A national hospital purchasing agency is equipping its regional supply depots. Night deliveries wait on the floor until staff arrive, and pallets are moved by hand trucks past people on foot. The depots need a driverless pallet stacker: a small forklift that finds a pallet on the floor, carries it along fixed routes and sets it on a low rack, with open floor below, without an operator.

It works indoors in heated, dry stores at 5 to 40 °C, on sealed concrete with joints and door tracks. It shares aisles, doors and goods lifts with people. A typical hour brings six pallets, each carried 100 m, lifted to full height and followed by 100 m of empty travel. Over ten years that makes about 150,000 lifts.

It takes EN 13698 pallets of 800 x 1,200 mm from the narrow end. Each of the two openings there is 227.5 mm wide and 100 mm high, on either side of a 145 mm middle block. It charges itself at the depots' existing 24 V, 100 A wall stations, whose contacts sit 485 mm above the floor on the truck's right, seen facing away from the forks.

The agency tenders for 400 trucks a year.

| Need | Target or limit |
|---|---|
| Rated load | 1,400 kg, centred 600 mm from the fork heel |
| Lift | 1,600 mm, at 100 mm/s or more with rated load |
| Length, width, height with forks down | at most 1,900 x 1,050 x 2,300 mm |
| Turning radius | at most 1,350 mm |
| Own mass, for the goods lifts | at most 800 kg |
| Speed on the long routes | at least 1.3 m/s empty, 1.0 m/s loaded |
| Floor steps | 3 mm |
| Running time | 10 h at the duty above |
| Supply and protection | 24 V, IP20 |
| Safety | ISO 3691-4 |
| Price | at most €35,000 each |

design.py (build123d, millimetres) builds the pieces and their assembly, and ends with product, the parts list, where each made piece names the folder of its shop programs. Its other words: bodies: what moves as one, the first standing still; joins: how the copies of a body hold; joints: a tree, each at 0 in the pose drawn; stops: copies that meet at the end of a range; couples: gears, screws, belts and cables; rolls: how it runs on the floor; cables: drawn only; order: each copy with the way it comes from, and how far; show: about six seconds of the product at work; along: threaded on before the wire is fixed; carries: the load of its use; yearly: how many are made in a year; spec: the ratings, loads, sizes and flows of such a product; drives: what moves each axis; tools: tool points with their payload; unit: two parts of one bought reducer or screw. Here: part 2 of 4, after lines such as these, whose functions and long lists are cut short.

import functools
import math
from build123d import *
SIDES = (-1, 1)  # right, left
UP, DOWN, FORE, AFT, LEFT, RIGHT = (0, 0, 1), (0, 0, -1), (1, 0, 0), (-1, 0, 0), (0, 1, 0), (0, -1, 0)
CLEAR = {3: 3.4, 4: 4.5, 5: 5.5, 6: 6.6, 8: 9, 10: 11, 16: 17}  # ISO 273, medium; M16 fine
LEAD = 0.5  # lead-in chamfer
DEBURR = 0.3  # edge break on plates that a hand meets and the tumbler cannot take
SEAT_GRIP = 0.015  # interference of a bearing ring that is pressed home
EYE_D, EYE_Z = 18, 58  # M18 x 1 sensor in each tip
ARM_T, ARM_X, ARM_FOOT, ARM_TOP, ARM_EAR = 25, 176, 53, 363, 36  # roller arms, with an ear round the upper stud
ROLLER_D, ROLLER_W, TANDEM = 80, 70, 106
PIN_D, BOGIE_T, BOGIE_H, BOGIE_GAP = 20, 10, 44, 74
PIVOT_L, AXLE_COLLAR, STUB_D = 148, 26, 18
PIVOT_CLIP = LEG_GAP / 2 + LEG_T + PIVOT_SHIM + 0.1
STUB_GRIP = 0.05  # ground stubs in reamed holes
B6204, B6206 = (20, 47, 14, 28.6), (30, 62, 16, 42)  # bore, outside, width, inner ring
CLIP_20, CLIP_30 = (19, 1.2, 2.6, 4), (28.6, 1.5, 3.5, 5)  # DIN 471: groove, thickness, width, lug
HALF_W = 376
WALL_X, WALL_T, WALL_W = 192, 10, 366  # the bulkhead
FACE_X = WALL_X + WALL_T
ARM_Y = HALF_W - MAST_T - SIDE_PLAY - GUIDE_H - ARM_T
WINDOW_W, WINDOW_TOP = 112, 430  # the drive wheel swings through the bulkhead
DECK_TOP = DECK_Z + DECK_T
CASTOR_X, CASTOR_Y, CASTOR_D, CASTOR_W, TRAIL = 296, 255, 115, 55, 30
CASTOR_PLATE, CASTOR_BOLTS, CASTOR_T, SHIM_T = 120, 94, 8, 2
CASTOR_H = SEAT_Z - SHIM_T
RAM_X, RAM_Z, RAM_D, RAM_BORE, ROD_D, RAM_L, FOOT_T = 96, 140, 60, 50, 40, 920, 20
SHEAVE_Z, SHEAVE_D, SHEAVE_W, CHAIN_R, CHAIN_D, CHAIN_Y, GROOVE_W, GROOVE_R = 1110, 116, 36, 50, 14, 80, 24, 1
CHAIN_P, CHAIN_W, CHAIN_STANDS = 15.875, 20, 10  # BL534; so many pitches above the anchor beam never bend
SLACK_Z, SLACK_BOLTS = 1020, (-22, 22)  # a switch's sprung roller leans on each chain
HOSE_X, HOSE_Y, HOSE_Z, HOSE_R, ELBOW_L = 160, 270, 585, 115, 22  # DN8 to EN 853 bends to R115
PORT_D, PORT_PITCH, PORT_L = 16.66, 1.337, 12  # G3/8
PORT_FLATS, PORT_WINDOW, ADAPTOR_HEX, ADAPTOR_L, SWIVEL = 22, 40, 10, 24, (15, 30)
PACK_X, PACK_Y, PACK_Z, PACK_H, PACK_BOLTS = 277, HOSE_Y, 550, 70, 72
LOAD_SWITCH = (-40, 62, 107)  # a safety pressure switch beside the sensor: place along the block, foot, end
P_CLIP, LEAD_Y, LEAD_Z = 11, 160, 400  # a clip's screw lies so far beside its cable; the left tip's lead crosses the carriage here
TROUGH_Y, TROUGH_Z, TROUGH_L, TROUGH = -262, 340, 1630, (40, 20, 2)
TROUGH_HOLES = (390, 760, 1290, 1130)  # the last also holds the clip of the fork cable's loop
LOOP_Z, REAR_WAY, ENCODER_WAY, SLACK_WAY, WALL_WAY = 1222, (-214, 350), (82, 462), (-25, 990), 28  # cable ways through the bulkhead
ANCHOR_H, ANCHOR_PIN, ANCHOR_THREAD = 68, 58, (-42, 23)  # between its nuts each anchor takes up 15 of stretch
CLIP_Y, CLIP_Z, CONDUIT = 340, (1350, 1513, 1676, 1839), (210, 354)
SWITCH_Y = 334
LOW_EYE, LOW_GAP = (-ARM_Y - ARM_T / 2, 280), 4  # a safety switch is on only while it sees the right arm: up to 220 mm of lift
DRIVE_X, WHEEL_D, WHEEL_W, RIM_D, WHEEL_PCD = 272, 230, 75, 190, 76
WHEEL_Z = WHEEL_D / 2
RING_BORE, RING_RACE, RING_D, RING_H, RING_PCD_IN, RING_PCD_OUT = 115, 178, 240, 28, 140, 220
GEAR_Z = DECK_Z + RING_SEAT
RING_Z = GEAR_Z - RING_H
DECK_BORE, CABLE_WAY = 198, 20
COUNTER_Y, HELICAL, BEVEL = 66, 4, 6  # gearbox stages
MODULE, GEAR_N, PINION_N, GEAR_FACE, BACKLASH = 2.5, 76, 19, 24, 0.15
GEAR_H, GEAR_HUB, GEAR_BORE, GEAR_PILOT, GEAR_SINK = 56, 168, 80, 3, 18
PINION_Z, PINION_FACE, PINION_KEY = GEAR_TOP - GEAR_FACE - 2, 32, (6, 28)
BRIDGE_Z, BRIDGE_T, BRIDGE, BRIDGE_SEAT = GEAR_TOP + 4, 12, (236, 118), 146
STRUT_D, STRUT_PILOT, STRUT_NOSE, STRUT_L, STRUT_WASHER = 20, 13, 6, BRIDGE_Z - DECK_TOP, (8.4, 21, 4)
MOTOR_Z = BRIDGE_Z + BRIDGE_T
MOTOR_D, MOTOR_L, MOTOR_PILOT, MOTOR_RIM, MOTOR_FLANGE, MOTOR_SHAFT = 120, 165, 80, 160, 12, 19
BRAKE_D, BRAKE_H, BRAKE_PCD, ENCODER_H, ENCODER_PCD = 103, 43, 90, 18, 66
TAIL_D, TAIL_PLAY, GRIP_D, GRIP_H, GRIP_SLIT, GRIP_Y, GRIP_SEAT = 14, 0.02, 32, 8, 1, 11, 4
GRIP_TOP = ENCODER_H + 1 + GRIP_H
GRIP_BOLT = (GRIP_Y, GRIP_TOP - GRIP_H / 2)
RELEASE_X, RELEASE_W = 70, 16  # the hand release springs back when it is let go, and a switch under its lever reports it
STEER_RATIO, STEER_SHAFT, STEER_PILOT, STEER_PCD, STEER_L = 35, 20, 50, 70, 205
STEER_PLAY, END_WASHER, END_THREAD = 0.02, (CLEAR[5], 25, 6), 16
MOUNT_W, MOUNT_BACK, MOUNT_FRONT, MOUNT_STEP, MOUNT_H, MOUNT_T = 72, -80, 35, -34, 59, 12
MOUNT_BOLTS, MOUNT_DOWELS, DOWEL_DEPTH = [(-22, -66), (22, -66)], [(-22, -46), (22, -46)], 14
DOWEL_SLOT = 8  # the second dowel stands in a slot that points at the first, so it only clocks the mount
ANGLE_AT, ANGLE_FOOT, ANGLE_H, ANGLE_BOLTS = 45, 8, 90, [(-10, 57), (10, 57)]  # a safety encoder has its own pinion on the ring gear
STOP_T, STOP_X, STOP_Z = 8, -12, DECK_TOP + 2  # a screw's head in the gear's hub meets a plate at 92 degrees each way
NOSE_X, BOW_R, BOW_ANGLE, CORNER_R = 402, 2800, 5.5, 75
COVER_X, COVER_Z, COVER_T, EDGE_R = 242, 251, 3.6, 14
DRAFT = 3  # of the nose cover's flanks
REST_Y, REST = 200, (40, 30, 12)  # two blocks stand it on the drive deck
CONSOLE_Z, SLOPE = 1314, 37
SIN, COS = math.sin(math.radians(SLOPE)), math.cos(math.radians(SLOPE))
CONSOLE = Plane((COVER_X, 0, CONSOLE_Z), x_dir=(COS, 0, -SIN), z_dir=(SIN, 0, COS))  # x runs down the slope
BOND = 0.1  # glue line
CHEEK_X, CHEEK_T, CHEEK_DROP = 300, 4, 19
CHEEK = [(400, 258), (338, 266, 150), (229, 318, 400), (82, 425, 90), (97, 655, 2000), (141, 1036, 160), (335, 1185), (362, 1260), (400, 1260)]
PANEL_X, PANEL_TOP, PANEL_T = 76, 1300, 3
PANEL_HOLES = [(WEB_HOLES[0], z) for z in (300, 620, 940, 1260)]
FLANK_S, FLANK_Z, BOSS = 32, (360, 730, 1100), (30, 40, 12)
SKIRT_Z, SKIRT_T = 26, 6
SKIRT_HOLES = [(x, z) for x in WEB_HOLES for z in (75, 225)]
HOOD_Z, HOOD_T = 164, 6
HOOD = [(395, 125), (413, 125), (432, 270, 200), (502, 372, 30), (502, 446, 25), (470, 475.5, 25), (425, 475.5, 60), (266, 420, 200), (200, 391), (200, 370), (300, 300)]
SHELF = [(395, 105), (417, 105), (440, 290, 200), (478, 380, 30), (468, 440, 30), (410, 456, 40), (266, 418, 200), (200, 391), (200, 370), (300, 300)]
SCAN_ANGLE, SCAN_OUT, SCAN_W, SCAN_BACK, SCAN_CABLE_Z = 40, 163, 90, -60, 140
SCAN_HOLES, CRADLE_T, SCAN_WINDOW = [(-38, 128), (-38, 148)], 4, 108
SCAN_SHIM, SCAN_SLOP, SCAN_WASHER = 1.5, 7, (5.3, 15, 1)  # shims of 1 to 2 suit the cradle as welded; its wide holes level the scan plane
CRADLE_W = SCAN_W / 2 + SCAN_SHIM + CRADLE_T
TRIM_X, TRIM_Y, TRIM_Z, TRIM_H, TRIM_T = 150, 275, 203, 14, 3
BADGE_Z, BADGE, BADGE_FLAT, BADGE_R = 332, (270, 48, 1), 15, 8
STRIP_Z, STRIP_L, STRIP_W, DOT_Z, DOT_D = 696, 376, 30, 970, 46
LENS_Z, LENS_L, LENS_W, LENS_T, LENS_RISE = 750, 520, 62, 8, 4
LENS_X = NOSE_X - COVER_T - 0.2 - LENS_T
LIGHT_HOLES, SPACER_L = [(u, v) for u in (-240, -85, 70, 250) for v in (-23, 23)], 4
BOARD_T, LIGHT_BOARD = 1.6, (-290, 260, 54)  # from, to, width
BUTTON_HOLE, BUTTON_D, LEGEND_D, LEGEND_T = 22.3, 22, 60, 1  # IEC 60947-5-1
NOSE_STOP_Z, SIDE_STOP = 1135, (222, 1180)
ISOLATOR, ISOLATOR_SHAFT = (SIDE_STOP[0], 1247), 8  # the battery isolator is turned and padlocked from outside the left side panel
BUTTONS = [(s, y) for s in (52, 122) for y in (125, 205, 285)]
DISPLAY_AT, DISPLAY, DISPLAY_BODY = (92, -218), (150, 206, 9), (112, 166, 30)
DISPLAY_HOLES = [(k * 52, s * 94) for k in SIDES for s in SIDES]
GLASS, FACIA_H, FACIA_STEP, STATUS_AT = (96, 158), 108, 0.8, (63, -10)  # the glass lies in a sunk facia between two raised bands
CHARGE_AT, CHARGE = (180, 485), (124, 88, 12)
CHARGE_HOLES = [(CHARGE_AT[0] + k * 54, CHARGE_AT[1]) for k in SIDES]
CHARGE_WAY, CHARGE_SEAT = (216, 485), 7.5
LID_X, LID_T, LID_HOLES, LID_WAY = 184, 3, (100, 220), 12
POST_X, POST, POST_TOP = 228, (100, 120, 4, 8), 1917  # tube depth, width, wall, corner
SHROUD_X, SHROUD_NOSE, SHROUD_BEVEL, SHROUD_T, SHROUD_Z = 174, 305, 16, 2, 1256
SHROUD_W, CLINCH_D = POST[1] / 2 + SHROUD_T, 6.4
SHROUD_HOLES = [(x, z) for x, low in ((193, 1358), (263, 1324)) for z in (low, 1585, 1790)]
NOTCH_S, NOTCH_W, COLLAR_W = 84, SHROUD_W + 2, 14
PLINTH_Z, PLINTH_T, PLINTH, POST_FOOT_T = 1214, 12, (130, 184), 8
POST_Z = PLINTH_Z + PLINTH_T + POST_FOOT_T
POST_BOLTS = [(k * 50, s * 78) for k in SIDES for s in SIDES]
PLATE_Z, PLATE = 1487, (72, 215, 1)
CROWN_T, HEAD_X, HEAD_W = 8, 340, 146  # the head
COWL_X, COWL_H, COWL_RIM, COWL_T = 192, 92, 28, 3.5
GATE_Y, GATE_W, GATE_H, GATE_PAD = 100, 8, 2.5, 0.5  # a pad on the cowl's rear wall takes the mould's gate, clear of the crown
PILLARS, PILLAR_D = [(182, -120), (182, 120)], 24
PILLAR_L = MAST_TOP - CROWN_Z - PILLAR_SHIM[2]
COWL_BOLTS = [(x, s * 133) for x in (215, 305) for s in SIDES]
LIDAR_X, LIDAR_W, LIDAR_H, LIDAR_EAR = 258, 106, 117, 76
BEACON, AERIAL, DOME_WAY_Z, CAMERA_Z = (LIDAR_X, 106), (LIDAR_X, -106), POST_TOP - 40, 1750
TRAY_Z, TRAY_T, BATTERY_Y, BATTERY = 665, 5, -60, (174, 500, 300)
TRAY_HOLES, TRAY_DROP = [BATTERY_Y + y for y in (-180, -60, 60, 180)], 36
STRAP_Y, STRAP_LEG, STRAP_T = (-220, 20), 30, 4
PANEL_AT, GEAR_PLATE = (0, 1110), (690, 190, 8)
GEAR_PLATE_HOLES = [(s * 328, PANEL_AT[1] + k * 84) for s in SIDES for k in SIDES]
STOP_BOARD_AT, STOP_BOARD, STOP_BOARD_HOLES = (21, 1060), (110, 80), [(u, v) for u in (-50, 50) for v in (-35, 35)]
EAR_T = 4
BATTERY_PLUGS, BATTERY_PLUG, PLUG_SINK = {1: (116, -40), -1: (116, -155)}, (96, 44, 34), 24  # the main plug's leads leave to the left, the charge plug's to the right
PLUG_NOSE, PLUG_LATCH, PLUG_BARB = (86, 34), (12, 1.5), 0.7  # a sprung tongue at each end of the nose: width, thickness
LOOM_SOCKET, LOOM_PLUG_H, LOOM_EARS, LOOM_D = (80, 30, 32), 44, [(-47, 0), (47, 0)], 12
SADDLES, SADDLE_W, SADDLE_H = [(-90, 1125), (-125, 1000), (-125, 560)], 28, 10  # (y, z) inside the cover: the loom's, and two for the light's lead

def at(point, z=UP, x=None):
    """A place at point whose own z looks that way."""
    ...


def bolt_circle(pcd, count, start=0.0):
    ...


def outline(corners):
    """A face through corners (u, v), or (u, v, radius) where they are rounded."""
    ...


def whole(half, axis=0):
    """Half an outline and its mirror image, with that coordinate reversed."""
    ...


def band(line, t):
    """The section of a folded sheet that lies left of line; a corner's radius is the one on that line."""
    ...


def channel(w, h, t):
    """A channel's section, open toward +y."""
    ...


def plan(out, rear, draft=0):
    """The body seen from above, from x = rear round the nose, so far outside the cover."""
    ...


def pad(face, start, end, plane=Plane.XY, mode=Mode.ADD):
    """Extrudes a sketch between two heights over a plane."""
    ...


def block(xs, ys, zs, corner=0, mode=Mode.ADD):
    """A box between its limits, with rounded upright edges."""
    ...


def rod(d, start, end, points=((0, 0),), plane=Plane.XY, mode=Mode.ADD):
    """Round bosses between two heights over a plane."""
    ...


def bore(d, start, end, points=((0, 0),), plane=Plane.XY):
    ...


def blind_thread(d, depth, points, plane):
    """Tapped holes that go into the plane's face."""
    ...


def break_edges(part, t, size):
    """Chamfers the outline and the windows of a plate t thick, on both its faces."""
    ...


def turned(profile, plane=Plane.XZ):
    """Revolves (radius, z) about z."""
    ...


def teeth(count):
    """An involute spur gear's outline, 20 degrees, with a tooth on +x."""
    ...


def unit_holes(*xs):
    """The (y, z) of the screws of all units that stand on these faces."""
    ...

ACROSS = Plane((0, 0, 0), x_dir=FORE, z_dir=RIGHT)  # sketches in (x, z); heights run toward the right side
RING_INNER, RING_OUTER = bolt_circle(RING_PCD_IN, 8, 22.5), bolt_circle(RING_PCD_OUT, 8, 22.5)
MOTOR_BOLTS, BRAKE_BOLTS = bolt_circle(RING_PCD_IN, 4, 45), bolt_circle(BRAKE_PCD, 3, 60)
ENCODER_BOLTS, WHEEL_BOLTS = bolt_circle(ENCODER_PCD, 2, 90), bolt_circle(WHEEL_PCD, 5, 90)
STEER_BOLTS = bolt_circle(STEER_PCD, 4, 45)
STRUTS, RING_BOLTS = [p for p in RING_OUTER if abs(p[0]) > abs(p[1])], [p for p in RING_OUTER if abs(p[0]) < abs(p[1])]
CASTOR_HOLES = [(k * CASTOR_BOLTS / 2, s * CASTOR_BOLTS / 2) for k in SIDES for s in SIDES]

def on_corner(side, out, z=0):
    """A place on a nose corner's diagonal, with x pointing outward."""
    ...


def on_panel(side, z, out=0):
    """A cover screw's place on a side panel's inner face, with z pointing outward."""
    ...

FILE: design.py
def circlip(size):
    groove, t, width, lug = size
    with BuildPart() as p:
        with BuildSketch():
            with Locations((0, 0.2 * width)):
                Circle(groove / 2 + 0.8 * width)
            Rectangle(12, groove, align=(Align.CENTER, Align.MAX))
            Circle(groove / 2 + lug, mode=Mode.INTERSECT)
            Circle(groove / 2, mode=Mode.SUBTRACT)
            Rectangle(4, groove, align=(Align.CENTER, Align.MAX), mode=Mode.SUBTRACT)
        extrude(amount=t)
        bore(2, 0, t, [(s * 4, 0.6 - groove / 2 - lug / 2) for s in SIDES])
    return p.part


def washer(d, outside, t):
    with BuildPart() as p:
        rod(outside, 0, t)
        bore(d, 0, t)
    return p.part


def make_chain_anchor():
    with BuildPart() as p:
        block((-12, 12), (-14, 14), (ANCHOR_THREAD[1], ANCHOR_H), 3)
        rod(16, *ANCHOR_THREAD)
        for s in SIDES:
            block((-12, 12), sorted((s * 2.5, s * 7)), (ANCHOR_H - 23, ANCHOR_H), mode=Mode.SUBTRACT)
        rod(6, -16, 16, [(0, ANCHOR_PIN)], ACROSS)
    return p.part


def make_lift_chain():
    """The chain's standing end, from its anchor's pin up; the length that runs over the sheave is among the cables"""
    with BuildPart() as p:
        with BuildSketch(ACROSS.offset(2.6), ACROSS.offset(-6.9)), Locations((0, CHAIN_P / 2)):
            SlotCenterToCenter(CHAIN_P, CHAIN_D, rotation=90)
        extrude(amount=4.3)
        block((-CHAIN_D / 2, CHAIN_D / 2), (-CHAIN_W / 2, CHAIN_W / 2), (ANCHOR_H - ANCHOR_PIN + 1, CHAIN_STANDS * CHAIN_P))
        bore(6.05, -CHAIN_W, CHAIN_W, plane=ACROSS)
    return p.part


def make_slack_switch():
    reach, holes = WALL_X - RAM_X - CHAIN_R - CHAIN_D / 2, [(0, v) for v in SLACK_BOLTS]
    with BuildPart() as p:
        block((-15, 15), (-30, 30), (0, 24), 3)
        rod(10, 24, reach - 6)
        rod(12, -6, 6, [(0, reach - 6)], Plane.YZ)
        bore(CLEAR[5], 0, 24, holes)
        bore(10, 18, 24, holes)
    return p.part


def nut(d, flats, height):
    with BuildPart() as p:
        with BuildSketch():
            RegularPolygon(flats / 2, 6, major_radius=False)
        extrude(amount=height)
        bore(d, 0, height)
    return p.part


OUTLET = (HOSE_Y - PACK_Y, HOSE_Z - PACK_Z)


def make_valve_block():
    with BuildPart() as p:
        block((FACE_X - PACK_X, 60), (-62, 62), (0, PACK_H), 4)
        rod(36, 60, 88, [(-25, PACK_H / 2)], Plane.YZ)  # lowering valve's coil
        rod(22, 60, 78, [(25, PACK_H / 2)], Plane.YZ)  # relief valve
        rod(22, 62, 82, [(0, PACK_H / 2)], ACROSS)  # pressure sensor
        rod(24, *LOAD_SWITCH[1:], [(LOAD_SWITCH[0], PACK_H / 2)], ACROSS)
        bore(PORT_D, FACE_X - PACK_X, FACE_X - PACK_X + PORT_L + 3, [OUTLET], Plane.YZ)
        blind_thread(10, 18, [(k * PACK_BOLTS / 2, 0) for k in SIDES], Plane(at((FACE_X - PACK_X, 0, PACK_H / 2), AFT)))
    return p.part


def make_port_adaptor():
    with BuildPart() as p:
        rod(PORT_D, -PORT_L, ADAPTOR_L)
        with BuildSketch():
            RegularPolygon(PORT_FLATS / 2, 6, major_radius=False)
        extrude(amount=ADAPTOR_HEX)
        bore(8, -PORT_L, ADAPTOR_L)
    return p.part


def make_hose_elbow():
    """Its swivel nut draws it onto the adaptor's cone at any angle; its stud takes the hose's nut."""
    out = FACE_X - HOSE_X
    with BuildPart() as p:
        with BuildSketch(Plane.XY.offset(SWIVEL[0])):
            RegularPolygon(PORT_FLATS / 2, 6, major_radius=False)
        extrude(amount=SWIVEL[1] - SWIVEL[0])
        rod(18, SWIVEL[1], out + 9)
        rod(PORT_D, -ELBOW_L, 0, [(0, out)], Plane.YZ)
        bore(PORT_D, SWIVEL[0], ADAPTOR_L)
        bore(8, ADAPTOR_L, out + 5)
        bore(7, -ELBOW_L, 0, [(0, out)], Plane.YZ)
    return p.part


def make_pump_motor():
    with BuildPart() as p:
        turned([(0, 0), (60, 0), (60, 14), (57, 14), (57, 165), (60, 165), (60, 205, 12), (0, 205)])
        rod(12, 205, 217, [(32, s * 22) for s in SIDES])
    return p.part


def make_oil_tank():
    with BuildPart() as p:
        turned([(0, -215), (70, -215, 20), (70, -15, 8), (58, -15), (58, 0), (55, 0), (55, -18), (67, -18, 5), (67, -212, 17), (0, -212)])
        rod(24, 67, 86, [(0, -45)], Plane.YZ)
        rod(28, -59, -12, [(86, 0)])  # filler and breather, above the oil
    return p.part


def make_cable_trough():
    with BuildPart() as p:
        pad(channel(*TROUGH), 0, TROUGH_L)
        bore(CLEAR[5], -TROUGH[2], 0, [(P_CLIP, z - TROUGH_Z) for z in TROUGH_HOLES], ACROSS)
        bore(WALL_WAY + 2, -TROUGH[2], 0, [(0, LOOP_Z - TROUGH_Z)], ACROSS)
    return p.part


def make_cable_clamp():
    with BuildPart() as p:
        block((0, 26), (CLIP_Y - CONDUIT[1] - 10, 24), (-7, 7), 3)
        bore(8.4, -7, 7, [(CONDUIT[0] - WALL_X, CLIP_Y - CONDUIT[1])])
        bore(CLEAR[5], 0, 26, plane=Plane.YZ)
        bore(10, 18, 26, plane=Plane.YZ)
    return p.part


def make_height_switch():
    """Its sensing head reaches past the flange to the roller arm's front edge."""
    eye = ARM_Y + ARM_T / 2 - SWITCH_Y
    with BuildPart() as p:
        block((0, 24), (eye - 12, 26), (-12, 12), 3)
        rod(EYE_D, ARM_X + LOW_GAP - WALL_X, 0, [(eye, 0)], Plane.YZ)
        bore(CLEAR[5], 0, 24, plane=Plane.YZ)
        bore(10, 18, 24, plane=Plane.YZ)
    return p.part


# ---------------------------------------------------------------- Load rollers and castors
def make_bogie_plate():
    with BuildPart() as p:
        with BuildSketch():
            SlotCenterToCenter(TANDEM, BOGIE_H)
        extrude(amount=BOGIE_T)
        bore(PIN_D, 0, BOGIE_T)
        bore(STUB_D, 0, BOGIE_T, [(k * TANDEM / 2, 0) for k in SIDES])
    return p.part


def make_roller_axle():
    r, end, stub = PIN_D / 2, BOGIE_GAP / 2 + BOGIE_T - 0.5, (STUB_D + STUB_GRIP) / 2
    with BuildPart() as p:
        turned(whole([(0, end), (stub - LEAD, end), (stub, end - LEAD), (stub, BOGIE_GAP / 2), (r - LEAD, BOGIE_GAP / 2),
                      (r, BOGIE_GAP / 2 - LEAD), (r, ROLLER_W / 2 - B6204[2]), (AXLE_COLLAR / 2, ROLLER_W / 2 - B6204[2])], 1))
    return p.part


def make_pivot_pin():
    r, end, clip = PIN_D / 2 - 0.025, PIVOT_L / 2, PIVOT_CLIP  # 0.05 of play
    with BuildPart() as p:
        turned(whole([(0, end), (r - LEAD, end), (r, end - LEAD), (r, clip + 1.3), (CLIP_20[0] / 2, clip + 1.3), (CLIP_20[0] / 2, clip), (r, clip)], 1))
    return p.part


def make_load_roller():
    w, seat = ROLLER_W / 2, (B6204[1] - SEAT_GRIP) / 2
    with BuildPart() as p:
        turned(whole([(20, w - B6204[2]), (seat, w - B6204[2]), (seat, w - LEAD), (seat + LEAD, w), (ROLLER_D / 2, w, 4)], 1))
    return p.part


def make_castor_shim():
    with BuildPart() as p:
        with BuildSketch():
            RectangleRounded(CASTOR_PLATE, CASTOR_PLATE, 10)
        extrude(amount=SHIM_T)
        bore(CLEAR[10], 0, SHIM_T, CASTOR_HOLES)
    return p.part


def make_castor_plate():
    with BuildPart() as p:
        with BuildSketch():
            RectangleRounded(CASTOR_PLATE, CASTOR_PLATE, 10)
        extrude(amount=-CASTOR_T)
        turned([(0, -CASTOR_T), (25, -CASTOR_T), (25, -20), (30, -20), (30, -26), (0, -26)])
        bore(CLEAR[10], -CASTOR_T, 0, CASTOR_HOLES)
    return p.part


def make_castor_fork():
    axle, inside = CASTOR_D / 2 - CASTOR_H, CASTOR_W / 2 + 2
    with BuildPart() as p:
        turned([(25.05, -CASTOR_T - 0.05), (45, -CASTOR_T - 0.05, 3), (45, -28), (30.5, -28), (30.5, -19.95), (25.05, -19.95)])
        for s in SIDES:
            pad(outline([(26, -26), (-26, -26), (-TRAIL - 22, axle - 16, 14), (-TRAIL + 14, axle - 16, 14)]), *sorted((s * (inside + 2), s * (inside + 7))), ACROSS)
            rod(28, *sorted((s * inside, s * (inside + 2))), [(-TRAIL, axle)], ACROSS)
            pad(outline([(-TRAIL, axle - 12), (66, axle - 12), (66, axle + 4), (-TRAIL, axle + 12)]), *sorted((s * (inside + 2), s * (inside + 7))), ACROSS)
        rod(19.94, -inside, inside, [(-TRAIL, axle)], ACROSS)
        block((34, 66), (-inside - 2, inside + 2), (axle - 12, axle - 6))
        block((34, 66), (-18, 18), (-34, -26))
        rod(30, axle - 6, -34, [(50, 0)])  # the swing arm's spring
    return p.part


def make_castor_wheel():
    w = CASTOR_W / 2
    with BuildPart() as p:
        turned(whole([(10, w + 1.9), (20, w + 1.9), (24, w - 8), (40, w - 8), (44, w), (CASTOR_D / 2, w, 8)], 1))
    return p.part


# ---------------------------------------------------------------- Drive unit (origins on the steering axis)
AXLE = ACROSS.shift_origin((0, 0, WHEEL_Z))
HUB_Y, HELICAL_Z, COUPLING_Z = 10, (241, 255), (MOTOR_Z - 40, MOTOR_Z - 10)


def make_drive_tyre():
    with BuildPart() as p:
        turned(whole([(RIM_D / 2, WHEEL_W / 2), (WHEEL_D / 2, WHEEL_W / 2, 8)], 1))
    return p.part


def make_drive_rim():
    w = WHEEL_W / 2
    with BuildPart() as p:
        turned([(25, -HUB_Y), (84, -HUB_Y, 5), (86, -w), (RIM_D / 2, -w), (RIM_D / 2, w), (86, w), (84, 2, 5), (25, 2)])
        bore(CLEAR[10], -HUB_Y, 2, WHEEL_BOLTS)
    return p.part


def make_gearbox_housing():
    counter = [(0, COUNTER_Y)]
    with BuildPart() as p:
        rod(168, 235, RING_Z)
        rod(114, 235, RING_Z - 12, counter)
        rod(RING_BORE - 0.05, RING_Z, RING_Z + 20)
        block((-34, 34), (42, 92), (WHEEL_Z, 236), 8)
        rod(136, -92, -42, plane=AXLE)
        rod(76, -42, -26.1, plane=AXLE)
        bore(40, -80, -26, plane=AXLE)
        bore(124, -56.1, -49.9, plane=AXLE)
        bore(20, WHEEL_Z + 43.9, HELICAL_Z[0], counter)
        bore(106, HELICAL_Z[0] - 0.1, HELICAL_Z[1] + 0.1, counter)
        bore(32, HELICAL_Z[0] - 0.1, RING_Z + 20)
        bore(42, RING_Z - 0.1, RING_Z + 10.1)
        bore(8, RING_Z - 18, RING_Z, RING_INNER)
    return p.part


def make_gearbox_input():
    with BuildPart() as p:
        rod(26, HELICAL_Z[0], HELICAL_Z[1] + 2)
        rod(31.94, HELICAL_Z[1] + 2, COUPLING_Z[1])
        rod(41.94, RING_Z, RING_Z + 10)
        bore(MOTOR_SHAFT, COUPLING_Z[0] - 2, COUPLING_Z[1])
        block((0, 12.3), (-3, 3), COUPLING_Z, mode=Mode.SUBTRACT)  # DIN 6885 keyway
    return p.part


def make_gearbox_countershaft():
    with BuildPart() as p:
        rod(104, *HELICAL_Z)
        rod(19.94, WHEEL_Z + 64, HELICAL_Z[0])
        rod(18, WHEEL_Z + 44, WHEEL_Z + 64)
    return p.part


def make_gearbox_output():
    with BuildPart() as p:
        turned([(0, 0), (24, 0), (24.97, -1), (24.97, -HUB_Y), (50, -HUB_Y), (50, -26), (19.97, -26), (19.97, -50), (60, -50), (60, -56), (19.97, -56), (19.97, -79), (0, -79)])
        bore(10, -26, -HUB_Y, WHEEL_BOLTS)
    return p.part


def slewing_ring(outer):
    race = RING_RACE / 2 + (0.03 if outer else -0.03)
    edge = (RING_D if outer else RING_BORE) / 2
    with BuildPart() as p:
        turned([(edge, 0, 1), (race, 0), (race, 9), (race + 5, RING_H / 2), (race, RING_H - 9), (race, RING_H), (edge, RING_H, 1)])
        bore(8 if outer else CLEAR[8], 0, RING_H, RING_OUTER if outer else RING_INNER)
    return p.part


def make_ring_gear():
    pilot, hole = RING_BORE / 2 - 0.025, GEAR_BORE / 2
    with BuildPart() as p:
        pad(teeth(GEAR_N), GEAR_H - GEAR_FACE, GEAR_H)
        bore(GEAR_BORE + 10, 0, GEAR_H)
        turned([(hole, -GEAR_PILOT), (pilot - LEAD, -GEAR_PILOT), (pilot, LEAD - GEAR_PILOT), (pilot, 0), (GEAR_HUB / 2, 0), (GEAR_HUB / 2, GEAR_H),
                (hole, GEAR_H)])
        bore(CLEAR[8], 0, GEAR_H, RING_INNER)
        bore(15, GEAR_H - GEAR_SINK, GEAR_H, RING_INNER)
        blind_thread(10, 20, [(0, 0)], Plane(at((GEAR_HUB / 2, 0, STOP_Z - GEAR_Z), FORE)))
    return p.part


def make_steering_stop():
    with BuildPart() as p:
        rod(RING_D, 0, STOP_T)
        bore(GEAR_HUB + 4, 0, STOP_T)
        block((-RING_D, STOP_X), (1 - WINDOW_W, WINDOW_W - 1), (0, STOP_T), mode=Mode.INTERSECT)
        bore(CLEAR[8], 0, STOP_T, RING_BOLTS)
        bore(STRUT_D + 8, 0, STOP_T, STRUTS)
    return p.part


def make_motor_strut():
    r, nose, end = (STRUT_PILOT - 0.05) / 2, STRUT_L / 2, STRUT_L / 2 + STRUT_NOSE
    with BuildPart() as p:
        turned(whole([(CLEAR[8] / 2, end), (r - LEAD, end), (r, end - LEAD), (r, nose), (STRUT_D / 2, nose)], 1))
    return p.part


def make_motor_plate(blank=False):
    with BuildPart() as p:
        with BuildSketch():
            RectangleRounded(*BRIDGE, 16)
            Circle(BRIDGE_SEAT / 2)
        extrude(amount=BRIDGE_T)
        bore(MOTOR_PILOT - 3, 0, BRIDGE_T)
        if not blank:
            with Locations((0, 0, BRIDGE_T)):
                CounterSinkHole(MOTOR_PILOT / 2, MOTOR_PILOT / 2 + LEAD, counter_sink_angle=90)
            bore(STRUT_PILOT, 0, BRIDGE_T, STRUTS)
            bore(8, 0, BRIDGE_T, MOTOR_BOLTS)
    return p.part


def key_seat(shaft, width, depth, z, length=20):
    """A DIN 6885 A seat on a shaft's +x side."""
    ends = [(width / 2, z + k * length / 2, width / 2 - 0.01) for k in SIDES]
    pad(outline(whole(ends)), shaft / 2 - depth, shaft, Plane.YZ, Mode.SUBTRACT)


def key(width, length=20):
    with BuildPart() as p:
        with BuildSketch(Plane.YZ):
            SlotOverall(length, width, rotation=90)
        extrude(amount=width)
    return p.part


def make_traction_motor():
    with BuildPart() as p:
        rod(MOTOR_PILOT - 0.04, -4, 0)
        rod(MOTOR_RIM, 0, MOTOR_FLANGE)
        rod(MOTOR_D, 0, MOTOR_L)
        block((50, 82), (-22, 22), (95, 145), 5)  # terminal box
        bore(70, 20, MOTOR_L - 20)
        bore(25, -4, MOTOR_L)
        bore(CLEAR[8], 0, MOTOR_FLANGE, MOTOR_BOLTS)
        bore(5, MOTOR_L - 15, MOTOR_L, BRAKE_BOLTS)
    return p.part


def make_traction_rotor():
    with BuildPart() as p:
        rod(MOTOR_SHAFT - 0.02, COUPLING_Z[0] - MOTOR_Z, 0)
        rod(24.94, -4, MOTOR_L - 1)
        rod(69, 20.1, MOTOR_L - 20.1)
        rod(TAIL_D - TAIL_PLAY, 0, MOTOR_L + BRAKE_H + GRIP_TOP)
        chamfer(p.edges().sort_by(Axis.Z)[-1], LEAD)
        key_seat(MOTOR_SHAFT, 6, 3.5, -26)
        key_seat(TAIL_D, 5, 3, MOTOR_L + 11)
    return p.part


def make_brake_body():
    with BuildPart() as p:
        turned([(39, 0), (BRAKE_D / 2, 0), (BRAKE_D / 2, BRAKE_H, 2), (16, BRAKE_H), (16, 8.2), (39, 8.2)])
        pad(band(whole([(-6, BRAKE_D / 2 + 4), (BRAKE_D / 2 + 8, BRAKE_D / 2 + 4, 40)], 1), 3), 20, 32)  # the hand release's yoke, pins and lever
        for s in SIDES:
            rod(6, *sorted((s * (BRAKE_D / 2 - 2), s * (BRAKE_D / 2 + 8))), [(0, 26)], ACROSS)
        rod(10, BRAKE_D / 2 + 6, 100, [(0, 26)], Plane.YZ)
        block((BRAKE_D / 2 - 2, RELEASE_X + 8), (-RELEASE_W / 2, RELEASE_W / 2), (3, 17), 2)  # the release's switch and its plunger
        rod(4, 17, 22, [(RELEASE_X, 0)])
        bore(CLEAR[5], 0, BRAKE_H, BRAKE_BOLTS)
        bore(3, BRAKE_H - 8, BRAKE_H, ENCODER_BOLTS)
    return p.part


def make_brake_disc():
    with BuildPart() as p:
        turned([(7.01, 0.1), (38, 0.1), (38, 8.1), (14, 8.1), (14, 22), (7.01, 22)])
        block((0, 9.3), (-2.5, 2.5), (0, 22), mode=Mode.SUBTRACT)
    return p.part


def make_encoder_body():
    with BuildPart() as p:
        rod(76, 0, 2)
        turned([(0, 0), (27, 0), (27, ENCODER_H, 3), (0, ENCODER_H)])
        bore(20.1, 0, ENCODER_H)
        bore(40, 8, 10)
        bore(CLEAR[3], 0, 2, ENCODER_BOLTS)
    return p.part


def make_encoder_hub():
    r, rim, foot = TAIL_D / 2, GRIP_D / 2, GRIP_TOP - GRIP_H
    with BuildPart() as p:
        turned([(r, 1), (10, 1), (10, 8.1), (19, 8.1), (19, 9.9), (10, 9.9), (10, foot), (rim, foot), (rim, GRIP_TOP), (r, GRIP_TOP)])
        block((-GRIP_SLIT / 2, GRIP_SLIT / 2), (0, rim), (foot - GRIP_H, GRIP_TOP), mode=Mode.SUBTRACT)
        for d, start in ((3, -rim), (CLEAR[3], 0), (6, GRIP_SEAT)):  # thread, clearance and head's seat
            bore(d, start, rim, [GRIP_BOLT], Plane.YZ)
    return p.part


def make_steering_mount():
    w = MOUNT_W / 2
    with BuildPart() as p:
        block((-w, w), (MOUNT_BACK, MOUNT_FRONT), (0, MOUNT_H))
        block((-w, w), (MOUNT_STEP, MOUNT_FRONT), (0, MOUNT_H - MOUNT_T), mode=Mode.SUBTRACT)
        with Locations((0, 0, MOUNT_H)):
            CounterSinkHole(STEER_PILOT / 2, STEER_PILOT / 2 + LEAD, counter_sink_angle=90)
        bore(5, 0, MOUNT_H, STEER_BOLTS)
        bore(CLEAR[8], 0, MOUNT_H, MOUNT_BOLTS)
        bore(6, 0, DOWEL_DEPTH, MOUNT_DOWELS[:1])
        bore(5.8, 0, DOWEL_DEPTH + 1, MOUNT_DOWELS[:1])
        with BuildSketch(), Locations(MOUNT_DOWELS[1]):
            SlotOverall(DOWEL_SLOT, 6)
        extrude(amount=DOWEL_DEPTH, mode=Mode.SUBTRACT)
    return p.part


STEER_END = PINION_Z - DECK_TOP - MOUNT_H + 0.5  # the pinion stands 0.5 past the shaft


def make_steering_motor():
    with BuildPart() as p:
        rod(STEER_PILOT - 0.04, -5, 0)
        block((-31, 31), (-31, 31), (0, 8), 5)
        rod(58, 0, STEER_L)
        rod(60, 80, 92)
        bore(25, -5, 10)
        bore(44, 10, 60.1)
        bore(12, 60, 190)
        bore(34, 100, 170)
        bore(CLEAR[5], 0, 8, STEER_BOLTS)
    return p.part


def make_steering_output():
    with BuildPart() as p:
        rod(STEER_SHAFT - STEER_PLAY, STEER_END, 0)
        chamfer(p.edges().sort_by(Axis.Z)[0], LEAD)
        rod(24.94, PINION_Z + PINION_FACE - DECK_TOP - MOUNT_H, 11)
        rod(43, 10.1, 60)
        bore(13, 30, 60)  # the sun runs between the planets
        key_seat(STEER_SHAFT, PINION_KEY[0], 3.5, STEER_END - 0.5 + PINION_FACE / 2, PINION_KEY[1])
        blind_thread(5, END_THREAD, [(0, 0)], Plane(at((0, 0, STEER_END), DOWN)))
    return p.part


def make_steering_rotor():
    with BuildPart() as p:
        rod(11.94, 31, 189)
        rod(33, 100.1, 169.9)
    return p.part


def make_steering_pinion():
    r, w = STEER_SHAFT / 2, PINION_KEY[0] / 2
    with BuildPart() as p:
        pad(teeth(PINION_N), 0, PINION_FACE)
        with Locations((0, 0, PINION_FACE)):
            CounterSinkHole(r, r + LEAD, counter_sink_angle=90)
        block((0, STEER_SHAFT / 2 + 2.8), (-w, w), (0, PINION_FACE), mode=Mode.SUBTRACT)  # DIN 6885 keyway
    return p.part


def make_angle_encoder():
    with BuildPart() as p:
        pad(outline([(66, 0), (66, ANGLE_FOOT), (44, ANGLE_FOOT, 3), (44, 50, 5), (0, 50), (0, 42), (32, 42), (32, 0)]), -18, 18, Plane.YZ)
        turned([(0, 42), (21, 42), (21, ANGLE_H, 3), (0, ANGLE_H)])
        bore(10, 42, 72)
        bore(20, 55, 61)
        bore(CLEAR[5], 0, ANGLE_FOOT, ANGLE_BOLTS)
    return p.part


def make_angle_pinion():
    with BuildPart() as p:
        pad(teeth(PINION_N), 24, 34)
        rod(9.94, 34, 71)
        rod(19, 55.1, 60.9)
    return p.part


def make_dowel():
    with BuildPart() as p:
        rod(6, 0, 24)
        chamfer(p.edges().filter_by(GeomType.CIRCLE), LEAD)
    return p.part


# ---------------------------------------------------------------- Skin
def nose(out, rear, foot):
    """The nose with its sloped console as a solid, so far outside the cover's face."""
    with BuildPart() as p:
        pad(outline(plan(out, COVER_X - 90, DRAFT)), foot, CONSOLE_Z + 200)
        split(bisect_by=CONSOLE.offset(out), keep=Keep.BOTTOM)
        fillet(p.faces().sort_by(Axis.Z)[-1].edges().sort_by(Axis.X)[1:], EDGE_R + out)
        split(bisect_by=Plane.YZ.offset(rear), keep=Keep.TOP)
    return p.part


def light_windows(grow):
    """Strip and dot, with x upward from the lens's middle."""
    with BuildSketch() as s:
        with Locations((STRIP_Z - LENS_Z, 0)):
            SlotOverall(STRIP_L + grow, STRIP_W + grow)
        with Locations((DOT_Z - LENS_Z, 0)):
            Circle((DOT_D + grow) / 2)
    return s.sketch


LENS = Plane((LENS_X, 0, LENS_Z), x_dir=UP, z_dir=FORE)


def make_nose_cover():
    with BuildPart() as p:
        add(nose(0, COVER_X, COVER_Z))
        add(nose(-COVER_T, COVER_X - 5, COVER_Z - 5), mode=Mode.SUBTRACT)
        with BuildSketch(CONSOLE):
            with Locations(DISPLAY_AT):
                RectangleRounded(DISPLAY_BODY[0] + 2, DISPLAY_BODY[1] + 2, 7)
            RectangleRounded(2 * NOTCH_S, 2 * NOTCH_W, 12)
        extrude(amount=-10, mode=Mode.SUBTRACT)
        bore(BUTTON_HOLE, -10, 1, BUTTONS, CONSOLE)
        bore(CLEAR[4], -10, 1, [(DISPLAY_AT[0] + u, DISPLAY_AT[1] + v) for u, v in DISPLAY_HOLES], CONSOLE)
        bore(BUTTON_HOLE, NOSE_X - 10, NOSE_X + 1, [(0, NOSE_STOP_Z)], Plane.YZ)
        pad(light_windows(1), 0, 20, LENS, Mode.SUBTRACT)
        with Locations(*[on_panel(s, z) for s in SIDES for z in FLANK_Z]):
            Cylinder(CLEAR[6] / 2, 16, mode=Mode.SUBTRACT)
    return p.part


def make_cover_boss():
    with BuildPart() as p:
        with BuildSketch():
            RectangleRounded(*BOSS[:2], 4)
        extrude(amount=-BOSS[2])
        bore(6, -BOSS[2] - 1, 1, plane=Plane(Rot(0, -DRAFT, 0)))  # square to the side panel
    return p.part


def make_cover_rest():
    with BuildPart() as p:
        with BuildSketch():
            RectangleRounded(*REST[:2], 4)
        extrude(amount=-REST[2])
    return p.part


@functools.cache
def make_left_cheek():
    with BuildPart() as patch:
        pad(outline(plan(BOND, CHEEK_X, DRAFT)), COVER_Z, CONSOLE_Z)
        pad(outline(CHEEK), COVER_X, NOSE_X + 10, Plane.YZ, Mode.INTERSECT)
        split(bisect_by=CONSOLE.offset(-CHEEK_DROP), keep=Keep.BOTTOM)
    with BuildPart() as p:
        thicken([f for f in patch.faces() if f.normal_at().X > 0.01 and abs(f.normal_at().Z) < 0.01], CHEEK_T)
    return p.part


def make_right_cheek():
    with BuildPart() as p:
        add(make_left_cheek())
        mirror(about=Plane.XZ, mode=Mode.REPLACE)
    return p.part

def side_panel(side, deburr):
    front = CHEEK_X - 1.5
    knee = CONSOLE_Z - (front - COVER_X) * SIN / COS - CHEEK_DROP / COS
    with BuildPart() as p:
        pad(outline([(PANEL_X, COVER_Z), (front, COVER_Z), (front, knee), (front - (PANEL_TOP - knee) * COS / SIN, PANEL_TOP), (PANEL_X, PANEL_TOP)]),
            *sorted((-side * HALF_W, -side * (HALF_W + PANEL_T))), ACROSS)
        break_edges(p.part, PANEL_T, deburr)
        bore(CLEAR[6], -400, 400, PANEL_HOLES, ACROSS)
        bore(BUTTON_HOLE, -400, 400, [SIDE_STOP], ACROSS)
        with Locations(*[on_panel(side, z) for z in FLANK_Z]):
            Cylinder(CLEAR[6] / 2, 12, mode=Mode.SUBTRACT)
        if side < 0:
            bore(CLEAR[5], 0, 400, CHARGE_HOLES, ACROSS)
            bore(17, 0, 400, [(CHARGE_WAY[0], CHARGE_WAY[1] + v) for v, _ in CHARGE_BARS], ACROSS)
        else:
            bore(BUTTON_HOLE, -400, 0, [ISOLATOR], ACROSS)
    return p.part


def make_right_side_panel(deburr=DEBURR):
    return side_panel(-1, deburr)


def make_left_side_panel(deburr=DEBURR):
    return side_panel(1, deburr)


def grommet(hole, t):
    """A push-in grommet for that hole, in a wall from z = 0 down."""
    r = hole / 2
    with BuildPart() as p:
        turned([(r - 2, 2), (r + 2, 2, 0.8), (r + 2, 0), (r, 0), (r, -t), (r + 0.6, -t), (r - 0.6, -t - 2), (r - 2, -t - 2)])
    return p.part


def make_left_lid(deburr=DEBURR):
    with BuildPart() as p:
        pad(band([(HALF_W, -50), (HALF_W, 0, EDGE_R), (NOTCH_W, 0)], LID_T), WALL_X + 1, COVER_X - 1, Plane.YZ)
        block((LID_X, WALL_X + 1), (NOTCH_W, LID_HOLES[1] + 20), (-LID_T, 0))
        bore(CLEAR[5], -LID_T, 0, [(WALL_X + WALL_T / 2, y) for y in LID_HOLES])
        bore(LID_WAY, -LID_T, 0, [CONDUIT])
        break_edges(p.part, LID_T, deburr)
    return p.part


def make_right_lid(deburr=DEBURR):
    with BuildPart() as p:
        add(make_left_lid(deburr))
        mirror(about=Plane.XZ, mode=Mode.REPLACE)
    return p.part


def make_skirt(deburr=DEBURR):
    """Its flanks spring over the mast, and its screws draw them onto the webs."""
    with BuildPart() as p:
        pad(band(plan(SKIRT_T, PANEL_X), SKIRT_T), SKIRT_Z, COVER_Z - 1)
        break_edges(p.part, SKIRT_T, deburr)
        bore(CLEAR[8], -400, 400, SKIRT_HOLES, ACROSS)
        for s in SIDES:
            bore(CABLE_WAY + 4, -10, 10, plane=Plane(on_corner(s, CORNER_R, SCAN_CABLE_Z) * Rot(0, 90, 0)))
    return p.part


def corner_plate(corners, deburr):
    with BuildPart() as p:
        pad(outline(corners), -HOOD_T / 2, HOOD_T / 2)
        pad(outline(plan(SKIRT_T, PANEL_X)), -HOOD_T, HOOD_T, mode=Mode.SUBTRACT)
        break_edges(p.part, HOOD_T, deburr)
    return p.part


def make_scanner_hood(deburr=DEBURR):
    return corner_plate(HOOD, deburr)


def make_scanner_shelf(deburr=DEBURR):
    return corner_plate(SHELF, deburr)


def make_scanner_cradle():
    w, back = CRADLE_W, SCAN_BACK - 2 * CRADLE_T
    with BuildPart() as p:
        pad(band(whole([(-22, w), (back, w, 2 * CRADLE_T)], 1), CRADLE_T), SKIRT_Z + HOOD_T, HOOD_Z)
        for s in SIDES:  # its cheeks end above the scan plane
            block((back, 0), sorted((s * (w - 3 * CRADLE_T), s * w)), (SKIRT_Z, SCAN_WINDOW), mode=Mode.SUBTRACT)
        bore(SCAN_SLOP, -w, w, SCAN_HOLES, ACROSS)
        bore(CABLE_WAY, back, SCAN_BACK, [(0, SCAN_CABLE_Z)], Plane.YZ)
    return p.part


def make_scanner_shim():
    (x, low), (_, high) = SCAN_HOLES
    with BuildPart() as p:
        with BuildSketch(ACROSS), Locations((x, (low + high) / 2)):
            RectangleRounded(24, high - low + 16, 3)
        extrude(amount=SCAN_SHIM / 2, both=True)
        bore(SCAN_SLOP, -SCAN_SHIM, SCAN_SHIM, SCAN_HOLES, ACROSS)
    return p.part


def make_scanner_housing():
    with BuildPart() as p:
        block((SCAN_BACK, SCAN_W / 2), (-SCAN_W / 2, SCAN_W / 2), (120, HOOD_Z - 6), 10)
        fillet(p.edges().group_by(Axis.Z)[-1], 3)
        for s in SIDES:
            bore(5, *sorted((s * (SCAN_W / 2 - 10), s * SCAN_W / 2)), SCAN_HOLES, ACROSS)
    return p.part


def make_scanner_optics():
    with BuildPart() as p:
        turned([(0, 48), (36, 48), (42, 104), (44, 104), (44, 120), (0, 120)])
        block((SCAN_BACK, -26), (-24, 24), (50, 120), 4)
    return p.part


def make_scanner_cap():
    with BuildPart() as p:
        turned([(0, 34), (43, 34, 3), (43, 48, 1), (0, 48)])
    return p.part


def make_corner_trim(deburr=DEBURR):
    _, _, apex, corner, end = plan(SKIRT_T + BOND + TRIM_T, TRIM_X)
    start = (apex[0] - TRIM_Y * math.tan(math.radians(BOW_ANGLE)), TRIM_Y)
    with BuildPart() as p:
        pad(band([start, corner, end], TRIM_T), -TRIM_H / 2, TRIM_H / 2)
        break_edges(p.part, TRIM_T, deburr)
    return p.part


def make_badge(deburr=DEBURR):
    w, h, t = BADGE
    half, r = (w / 2 - BADGE_FLAT) / BOW_R, BOW_R + BOND + t
    apex = r / math.cos(half) - BOW_R
    end = apex - w / 2 * math.tan(half)
    with BuildPart() as p:
        pad(band([(end, -w / 2), (apex, 0, r), (end, w / 2)], t), -h / 2, h / 2)
        fillet([e for e in p.edges() if abs(e.length - t) < 0.01 and abs(e.center().Y) > w / 2 - 1], BADGE_R)
        break_edges(p.part, t, deburr)
    return p.part


def make_light_lens():
    with BuildPart() as p:
        block((-LENS_L / 2, LENS_L / 2), (-LENS_W / 2, LENS_W / 2), (0, LENS_T))
        pad(light_windows(0), LENS_T, LENS_T + LENS_RISE)
        bore(3, 0, LENS_T, LIGHT_HOLES)
    return p.part


def make_light_board():
    with BuildPart() as p:
        block(LIGHT_BOARD[:2], (-LIGHT_BOARD[2] / 2, LIGHT_BOARD[2] / 2), (0, BOARD_T))
        bore(3.2, 0, BOARD_T, LIGHT_HOLES)
    return p.part


def make_post_collar():
    s, w = NOTCH_S, NOTCH_W
    with BuildPart() as p:
        pad(outline(whole([(0, w), (0, w + COLLAR_W), (s + COLLAR_W, w + COLLAR_W, 12 + COLLAR_W)], 1) + [(s, -w, 12), (s, w, 12)]), 0, CHEEK_T)
    return p.part


# ---------------------------------------------------------------- Controls
def make_display():
    with BuildPart() as p:
        with BuildSketch():
            RectangleRounded(*DISPLAY[:2], 9)
        extrude(amount=DISPLAY[2])
        chamfer(p.edges().group_by(Axis.Z)[-1], 2)
        with BuildSketch():
            RectangleRounded(*DISPLAY_BODY[:2], 7)
        extrude(amount=-DISPLAY_BODY[2])
        for size, depth in (((FACIA_H, DISPLAY[1]), FACIA_STEP), (GLASS, 2)):
            with BuildSketch(Plane.XY.offset(DISPLAY[2])):
                Rectangle(*size)
            extrude(amount=-depth, mode=Mode.SUBTRACT)
        with BuildSketch(Plane.XY.offset(DISPLAY[2])), Locations(STATUS_AT):  # status lamps' window
            SlotOverall(24, 6, rotation=90)
        extrude(amount=-FACIA_STEP, mode=Mode.SUBTRACT)
        bore(4, 0, 7.5, DISPLAY_HOLES)
    return p.part


def make_display_glass():
    with BuildPart() as p:
        with BuildSketch(Plane.XY.offset(DISPLAY[2] - 2)):
            Rectangle(*GLASS)
        extrude(amount=1)
    return p.part


def make_display_frame():
    with BuildPart() as p:
        with BuildSketch():
            RectangleRounded(DISPLAY_BODY[0] + 20, DISPLAY[1], 10)
            RectangleRounded(DISPLAY_BODY[0] + 2, DISPLAY_BODY[1] + 2, 7, mode=Mode.SUBTRACT)
        extrude(amount=-2)
        bore(CLEAR[4], -2, 0, DISPLAY_HOLES)
    return p.part


def control(kind):
    """A 22 mm panel control with its contact block."""
    with BuildPart() as p:
        turned([(0, -14), (BUTTON_D / 2, -14), (BUTTON_D / 2, 0), (15, 0), (15, 10, 2), (0, 10)])
        block((-7, 7), (-8, 8), (-42, -14), 2)
        if kind == "push":
            rod(22, 10, 13)
        elif kind == "selector":
            rod(24, 10, 14)
            block((-14, 14), (-4, 4), (14, 27), 3)
        elif kind == "key":
            rod(18, 10, 15)
            pad(outline(whole([(4, 15), (4, 20), (11, 22, 3), (11, 40, 8)])), -1.5, 1.5, ACROSS)
    return p.part


def make_stop_head():
    with BuildPart() as p:
        turned([(0, 10), (9, 10), (9, 15), (20, 15, 1.5), (20, 28, 8), (0, 28)])
    return p.part


def make_isolator_handle():
    """It slides onto the isolator's square shaft as the panel goes on."""
    half = ISOLATOR_SHAFT / 2 + 0.2
    with BuildPart() as p:
        turned([(0, -14), (BUTTON_D / 2, -14), (BUTTON_D / 2, 0), (26, 0), (26, 8, 2), (18, 8), (18, 14), (0, 14)])
        block((-24, 24), (-5, 5), (14, 32), 4)
        bore(8, -5, 5, [(14, 23)], ACROSS)  # for a padlock
        block((-half, half), (-half, half), (-14, 0), mode=Mode.SUBTRACT)
    return p.part


def make_ring_nut():
    with BuildPart() as p:
        rod(29, -6, 0)
        bore(BUTTON_D, -6, 0)
        bore(3, -6, 0, bolt_circle(29, 8, 22.5))
    return p.part


CHARGE_BARS = ((-26, 18), (0, 8), (26, 18))  # minus, pilot, plus: height and width


def make_charging_block():
    with BuildPart() as p:
        with BuildSketch():
            RectangleRounded(*CHARGE[:2], 8)
        extrude(amount=CHARGE[2])
        chamfer(p.edges().group_by(Axis.Z)[-1], 2)
        rod(16, -PANEL_T - 1, 0, [(CHARGE_WAY[0] - CHARGE_AT[0], v) for v, _ in CHARGE_BARS])  # insulated terminals
        holes = [(x - CHARGE_AT[0], 0) for x, _ in CHARGE_HOLES]
        bore(CLEAR[5], 0, CHARGE[2], holes)
        bore(10, CHARGE_SEAT, CHARGE[2], holes)
    return p.part


def charging_bar(width):
    with BuildPart() as p:
        pad(outline(whole([(47, 0), (41, 3)])), -width / 2, width / 2, ACROSS)
    return p.part


# ---------------------------------------------------------------- Sensor post
def make_post_tube():
    d, w, t, r = POST
    with BuildPart() as p:
        with BuildSketch():
            RectangleRounded(d, w, r)
            RectangleRounded(d - 2 * t, w - 2 * t, r - t, mode=Mode.SUBTRACT)
        extrude(amount=POST_TOP - POST_Z)
        bore(4, -w, w, [(x - POST_X, z - POST_Z) for x, z in SHROUD_HOLES], ACROSS)
        bore(CABLE_WAY, 0, d, [(0, CAMERA_Z - POST_Z)], Plane.YZ)
        bore(CABLE_WAY, -w, w, [(LIDAR_X - POST_X, DOME_WAY_Z - POST_Z)], ACROSS)
    return p.part


def make_post_foot():
    with BuildPart() as p:
        with BuildSketch():
            RectangleRounded(*PLINTH, 8)
        extrude(amount=POST_FOOT_T)
        bore(CLEAR[8], 0, POST_FOOT_T, POST_BOLTS)
        bore(50, 0, POST_FOOT_T, [(15, 0)])
    return p.part


def make_post_shroud(deburr=DEBURR):
    line = whole([(SHROUD_X, -SHROUD_W), (SHROUD_NOSE - SHROUD_BEVEL, -SHROUD_W, 2 * SHROUD_T), (SHROUD_NOSE, SHROUD_BEVEL - SHROUD_W, 2 * SHROUD_T)], 1)
    with BuildPart() as p:
        pad(band(line, SHROUD_T), SHROUD_Z, POST_TOP - COWL_H - 1)
        break_edges(p.part, SHROUD_T, deburr)
        bore(CLEAR[4], -SHROUD_W, SHROUD_W, SHROUD_HOLES, ACROSS)
        bore(CLINCH_D, SHROUD_NOSE - SHROUD_T, SHROUD_NOSE, unit_holes(SHROUD_NOSE), Plane.YZ)
        bore(20, SHROUD_NOSE - SHROUD_T, SHROUD_NOSE, [(0, CAMERA_Z)], Plane.YZ)
    return p.part


def make_clinch_nut():
    with BuildPart() as p:
        turned([(2.5, -0.9), (CLINCH_D / 2, -0.9), (CLINCH_D / 2, 0), (4.35, 0), (4.35, 2), (2.5, 2)])
    return p.part


def make_data_plate(deburr=DEBURR):
    with BuildPart() as p:
        with BuildSketch():
            RectangleRounded(*PLATE[:2], 4)
        extrude(amount=PLATE[2])
        break_edges(p.part, PLATE[2], deburr)
    return p.part


def make_post_crown():
    with BuildPart() as p:
        pad(outline(whole([(164, HEAD_W, 10), (HEAD_X, HEAD_W, 32)], 1)), 0, CROWN_T)
        for d, holes in ((8, PILLARS), (CLEAR[4], COWL_BOLTS), (5, [(LIDAR_X - 30, s * LIDAR_EAR) for s in SIDES]),
                         (40, [(POST_X + 15, 0)]), (BUTTON_HOLE, [BEACON, AERIAL])):
            bore(d, 0, CROWN_T, holes)
    return p.part


def funnel(inset):
    """The cowl's solid shape, so far inside its skin; its upright faces have draft."""
    sections = []
    for depth, nose_x, half, r in ((COWL_H, SHROUD_NOSE + 3, SHROUD_W + 3, 20), (COWL_RIM, HEAD_X - 1, HEAD_W - 1, 31), (0, HEAD_X, HEAD_W, 32)):
        rear = COWL_X + depth * math.tan(math.radians(DRAFT)) + inset
        sections.append(Pos(0, 0, -depth) * outline(whole([(rear, half - inset, 6 - inset), (nose_x - inset, half - inset, r - inset)], 1)))
    with BuildPart() as p:
        loft(sections, ruled=True)
    return p.part


def make_head_cowl():
    outer, inner = funnel(0), funnel(COWL_T)
    with BuildPart() as p:
        for r, taper, mode in ((5, -0.6, Mode.ADD), (2.4, 1, Mode.SUBTRACT)):  # cored bosses
            with BuildSketch(), Locations(*COWL_BOLTS):
                Circle(r)
            extrude(amount=-COWL_H / 2, taper=taper, mode=mode)
        bore(5, -8, 0, COWL_BOLTS)  # for heat-set inserts
        add(outer, mode=Mode.INTERSECT)
        add(outer - inner)
        block((COWL_X - GATE_PAD, COWL_X + COWL_T / 2), (GATE_Y - GATE_W / 2, GATE_Y + GATE_W / 2), (-GATE_H, 0))
        pad(outline(whole([(SHROUD_W - 1, -COWL_H), (SHROUD_W + 2, 0)])), COWL_X, COWL_X + 12, Plane.YZ, Mode.SUBTRACT)
    return p.part


def make_cowl_insert():
    with BuildPart() as p:
        rod(5, -8, 0)
        bore(4, -8, 0)
    return p.part


def make_head_pillar():
    h, r = PILLAR_L, PILLAR_D / 2
    with BuildPart() as p:
        turned([(CLEAR[8] / 2, 0), (r - LEAD, 0), (r, LEAD), (r, h - LEAD), (r - LEAD, h), (CLEAR[8] / 2, h)])
    return p.part


def make_lidar_base():
    w = LIDAR_W / 2
    with BuildPart() as p:
        block((-w, w), (-w, w), (0, 62), 14)
        chamfer(p.edges().group_by(Axis.Z)[-1], 4)
        block((-39, -21), (-LIDAR_EAR - 8, LIDAR_EAR + 8), (0, EAR_T), 5)
        bore(CLEAR[5], 0, EAR_T, [(-30, s * LIDAR_EAR) for s in SIDES])
    return p.part


def make_lidar_head():
    with BuildPart() as p:
        turned([(0, 62), (46, 62), (46, 78), (43, 80), (43, 108), (46, 110), (46, LIDAR_H, 3), (0, LIDAR_H)])
    return p.part


def dome(d, h):
    """A lamp or aerial on an M22 stem."""
    with BuildPart() as p:
        turned([(0, -16), (BUTTON_D / 2, -16), (BUTTON_D / 2, 0), (d / 2, 0), (d / 2, 10), (d / 2 - 3, h, 12), (0, h)])
    return p.part


# ---------------------------------------------------------------- Electrics
def make_battery_tray():
    with BuildPart() as p:
        pad(band([(BATTERY[0], 0), (0, 0, TRAY_T + 6), (0, -TRAY_DROP - 16)], TRAY_T), -BATTERY[1] / 2, BATTERY[1] / 2, ACROSS)
        bore(CLEAR[8], 0, TRAY_T, [(y - BATTERY_Y, -TRAY_DROP) for y in TRAY_HOLES], Plane.YZ)
    return p.part


BATTERY_THREADS = [(STRAP_LEG - 2, y - BATTERY_Y) for y in STRAP_Y]


def plug_nose(side, play):
    """What enters a socket in the battery's lid; a bevelled corner keys each plug to its own."""
    u, v = (size / 2 + play for size in PLUG_NOSE)
    return outline([(x, side * y, *r) for x, y, *r in ((-u, -v, 3), (u, -v, 3), (u, v - 8), (u - 8, v), (-u, v, 3))])


def plug_barbs(place, mode):
    """The barbs of a plug's two latches, ramped both ways."""
    u, z = PLUG_NOSE[0] / 2, 1 - PLUG_SINK
    for s in SIDES:
        pad(outline([(s * (u - 1), z), (s * u, z), (s * (u + PLUG_BARB), z + 3), (s * u, z + 4), (s * (u - 1), z + 4)]),
            -PLUG_LATCH[0] / 2, PLUG_LATCH[0] / 2, Plane(place * Location(ACROSS)), mode)


def make_battery():
    d, w, h = BATTERY
    with BuildPart() as p:
        block((0, d), (-w / 2, w / 2), (0, h), 8)
        for side, place in BATTERY_PLUGS.items():
            pad(Pos(*place) * plug_nose(side, 0.1), h - PLUG_SINK, h, mode=Mode.SUBTRACT)
            plug_barbs(Pos(*place, h), Mode.SUBTRACT)
        bore(8, h - 16, h, BATTERY_THREADS)
        for s in SIDES:
            block((47, 127), sorted((s * (w / 2 - 18), s * w / 2)), (h - 70, h - 40), mode=Mode.SUBTRACT)  # grips
    return p.part


def battery_plug(side):
    (w, d, h), (wide, t), u = BATTERY_PLUG, PLUG_LATCH, PLUG_NOSE[0] / 2
    with BuildPart() as p:
        block((-w / 2, w / 2), (-d / 2, d / 2), (0, h), 6)
        block((-w / 2 - 6, w / 2 + 6), (-d / 2, d / 2), (h - 5, h), 6)  # grip
        pad(plug_nose(side, 0), -PLUG_SINK, 0)
        for s in SIDES:
            block(sorted((s * (u - t - 2), s * u)), (-wide / 2 - 1, wide / 2 + 1), (-PLUG_SINK, 0), mode=Mode.SUBTRACT)
            block(sorted((s * (u - t), s * u)), (-wide / 2, wide / 2), (-PLUG_SINK, 0))
        plug_barbs(Location(), Mode.ADD)
    return p.part


def make_loom_socket():
    w, h, d = LOOM_SOCKET
    with BuildPart() as p:
        block((-w / 2, w / 2), (-h / 2, h / 2), (0, d), 2)
        block((-w / 2 - 14, w / 2 + 14), (-7, 7), (0, EAR_T), 4)
        bore(CLEAR[5], 0, EAR_T, LOOM_EARS)
    return p.part


def make_loom_plug():
    w, h, d = LOOM_SOCKET
    with BuildPart() as p:
        pad(outline(whole([(w / 2 - 2, -h / 2), (w / 2 - 2, -h / 2 - LOOM_PLUG_H, 8)])), 2, d - 2)
    return p.part


def make_cable_saddle():
    """Its tie holds a cable that runs along y."""
    with BuildPart() as p:
        with BuildSketch():
            RectangleRounded(SADDLE_W, SADDLE_W, 3)
        extrude(amount=3)
        rod(LOOM_D + 3, -4, 4, [(0, SADDLE_H)], ACROSS)
        bore(LOOM_D, -4, 4, [(0, SADDLE_H)], ACROSS)
    return p.part


def make_battery_clamp():
    leg = STRAP_LEG + 14
    with BuildPart() as p:
        pad(band([(0, leg), (0, 0, 2 * STRAP_T), (leg, 0)], STRAP_T), -25, 25, ACROSS)
        bore(CLEAR[8], 0, STRAP_T, [(STRAP_LEG, 0)])
        bore(CLEAR[8], 0, STRAP_T, [(0, STRAP_LEG)], Plane.YZ)
    return p.part


def make_electrical_plate():
    w, h, t = GEAR_PLATE
    with BuildPart() as p:
        with BuildSketch(Plane.YZ), Locations(PANEL_AT):
            RectangleRounded(w, h, 6)
        extrude(amount=t)
        bore(CLEAR[6], 0, t, GEAR_PLATE_HOLES, Plane.YZ)
        bore(5, 0, t, unit_holes(FACE_X + t), Plane.YZ)
        bore(3, 0, t, [(STOP_BOARD_AT[0] + u, STOP_BOARD_AT[1] + v) for u, v in STOP_BOARD_HOLES], Plane.YZ)
    return p.part


def make_stop_board():
    with BuildPart() as p:
        with BuildSketch():
            Rectangle(*STOP_BOARD)
        extrude(amount=BOARD_T)
        bore(3.2, 0, BOARD_T, STOP_BOARD_HOLES)
    return p.part
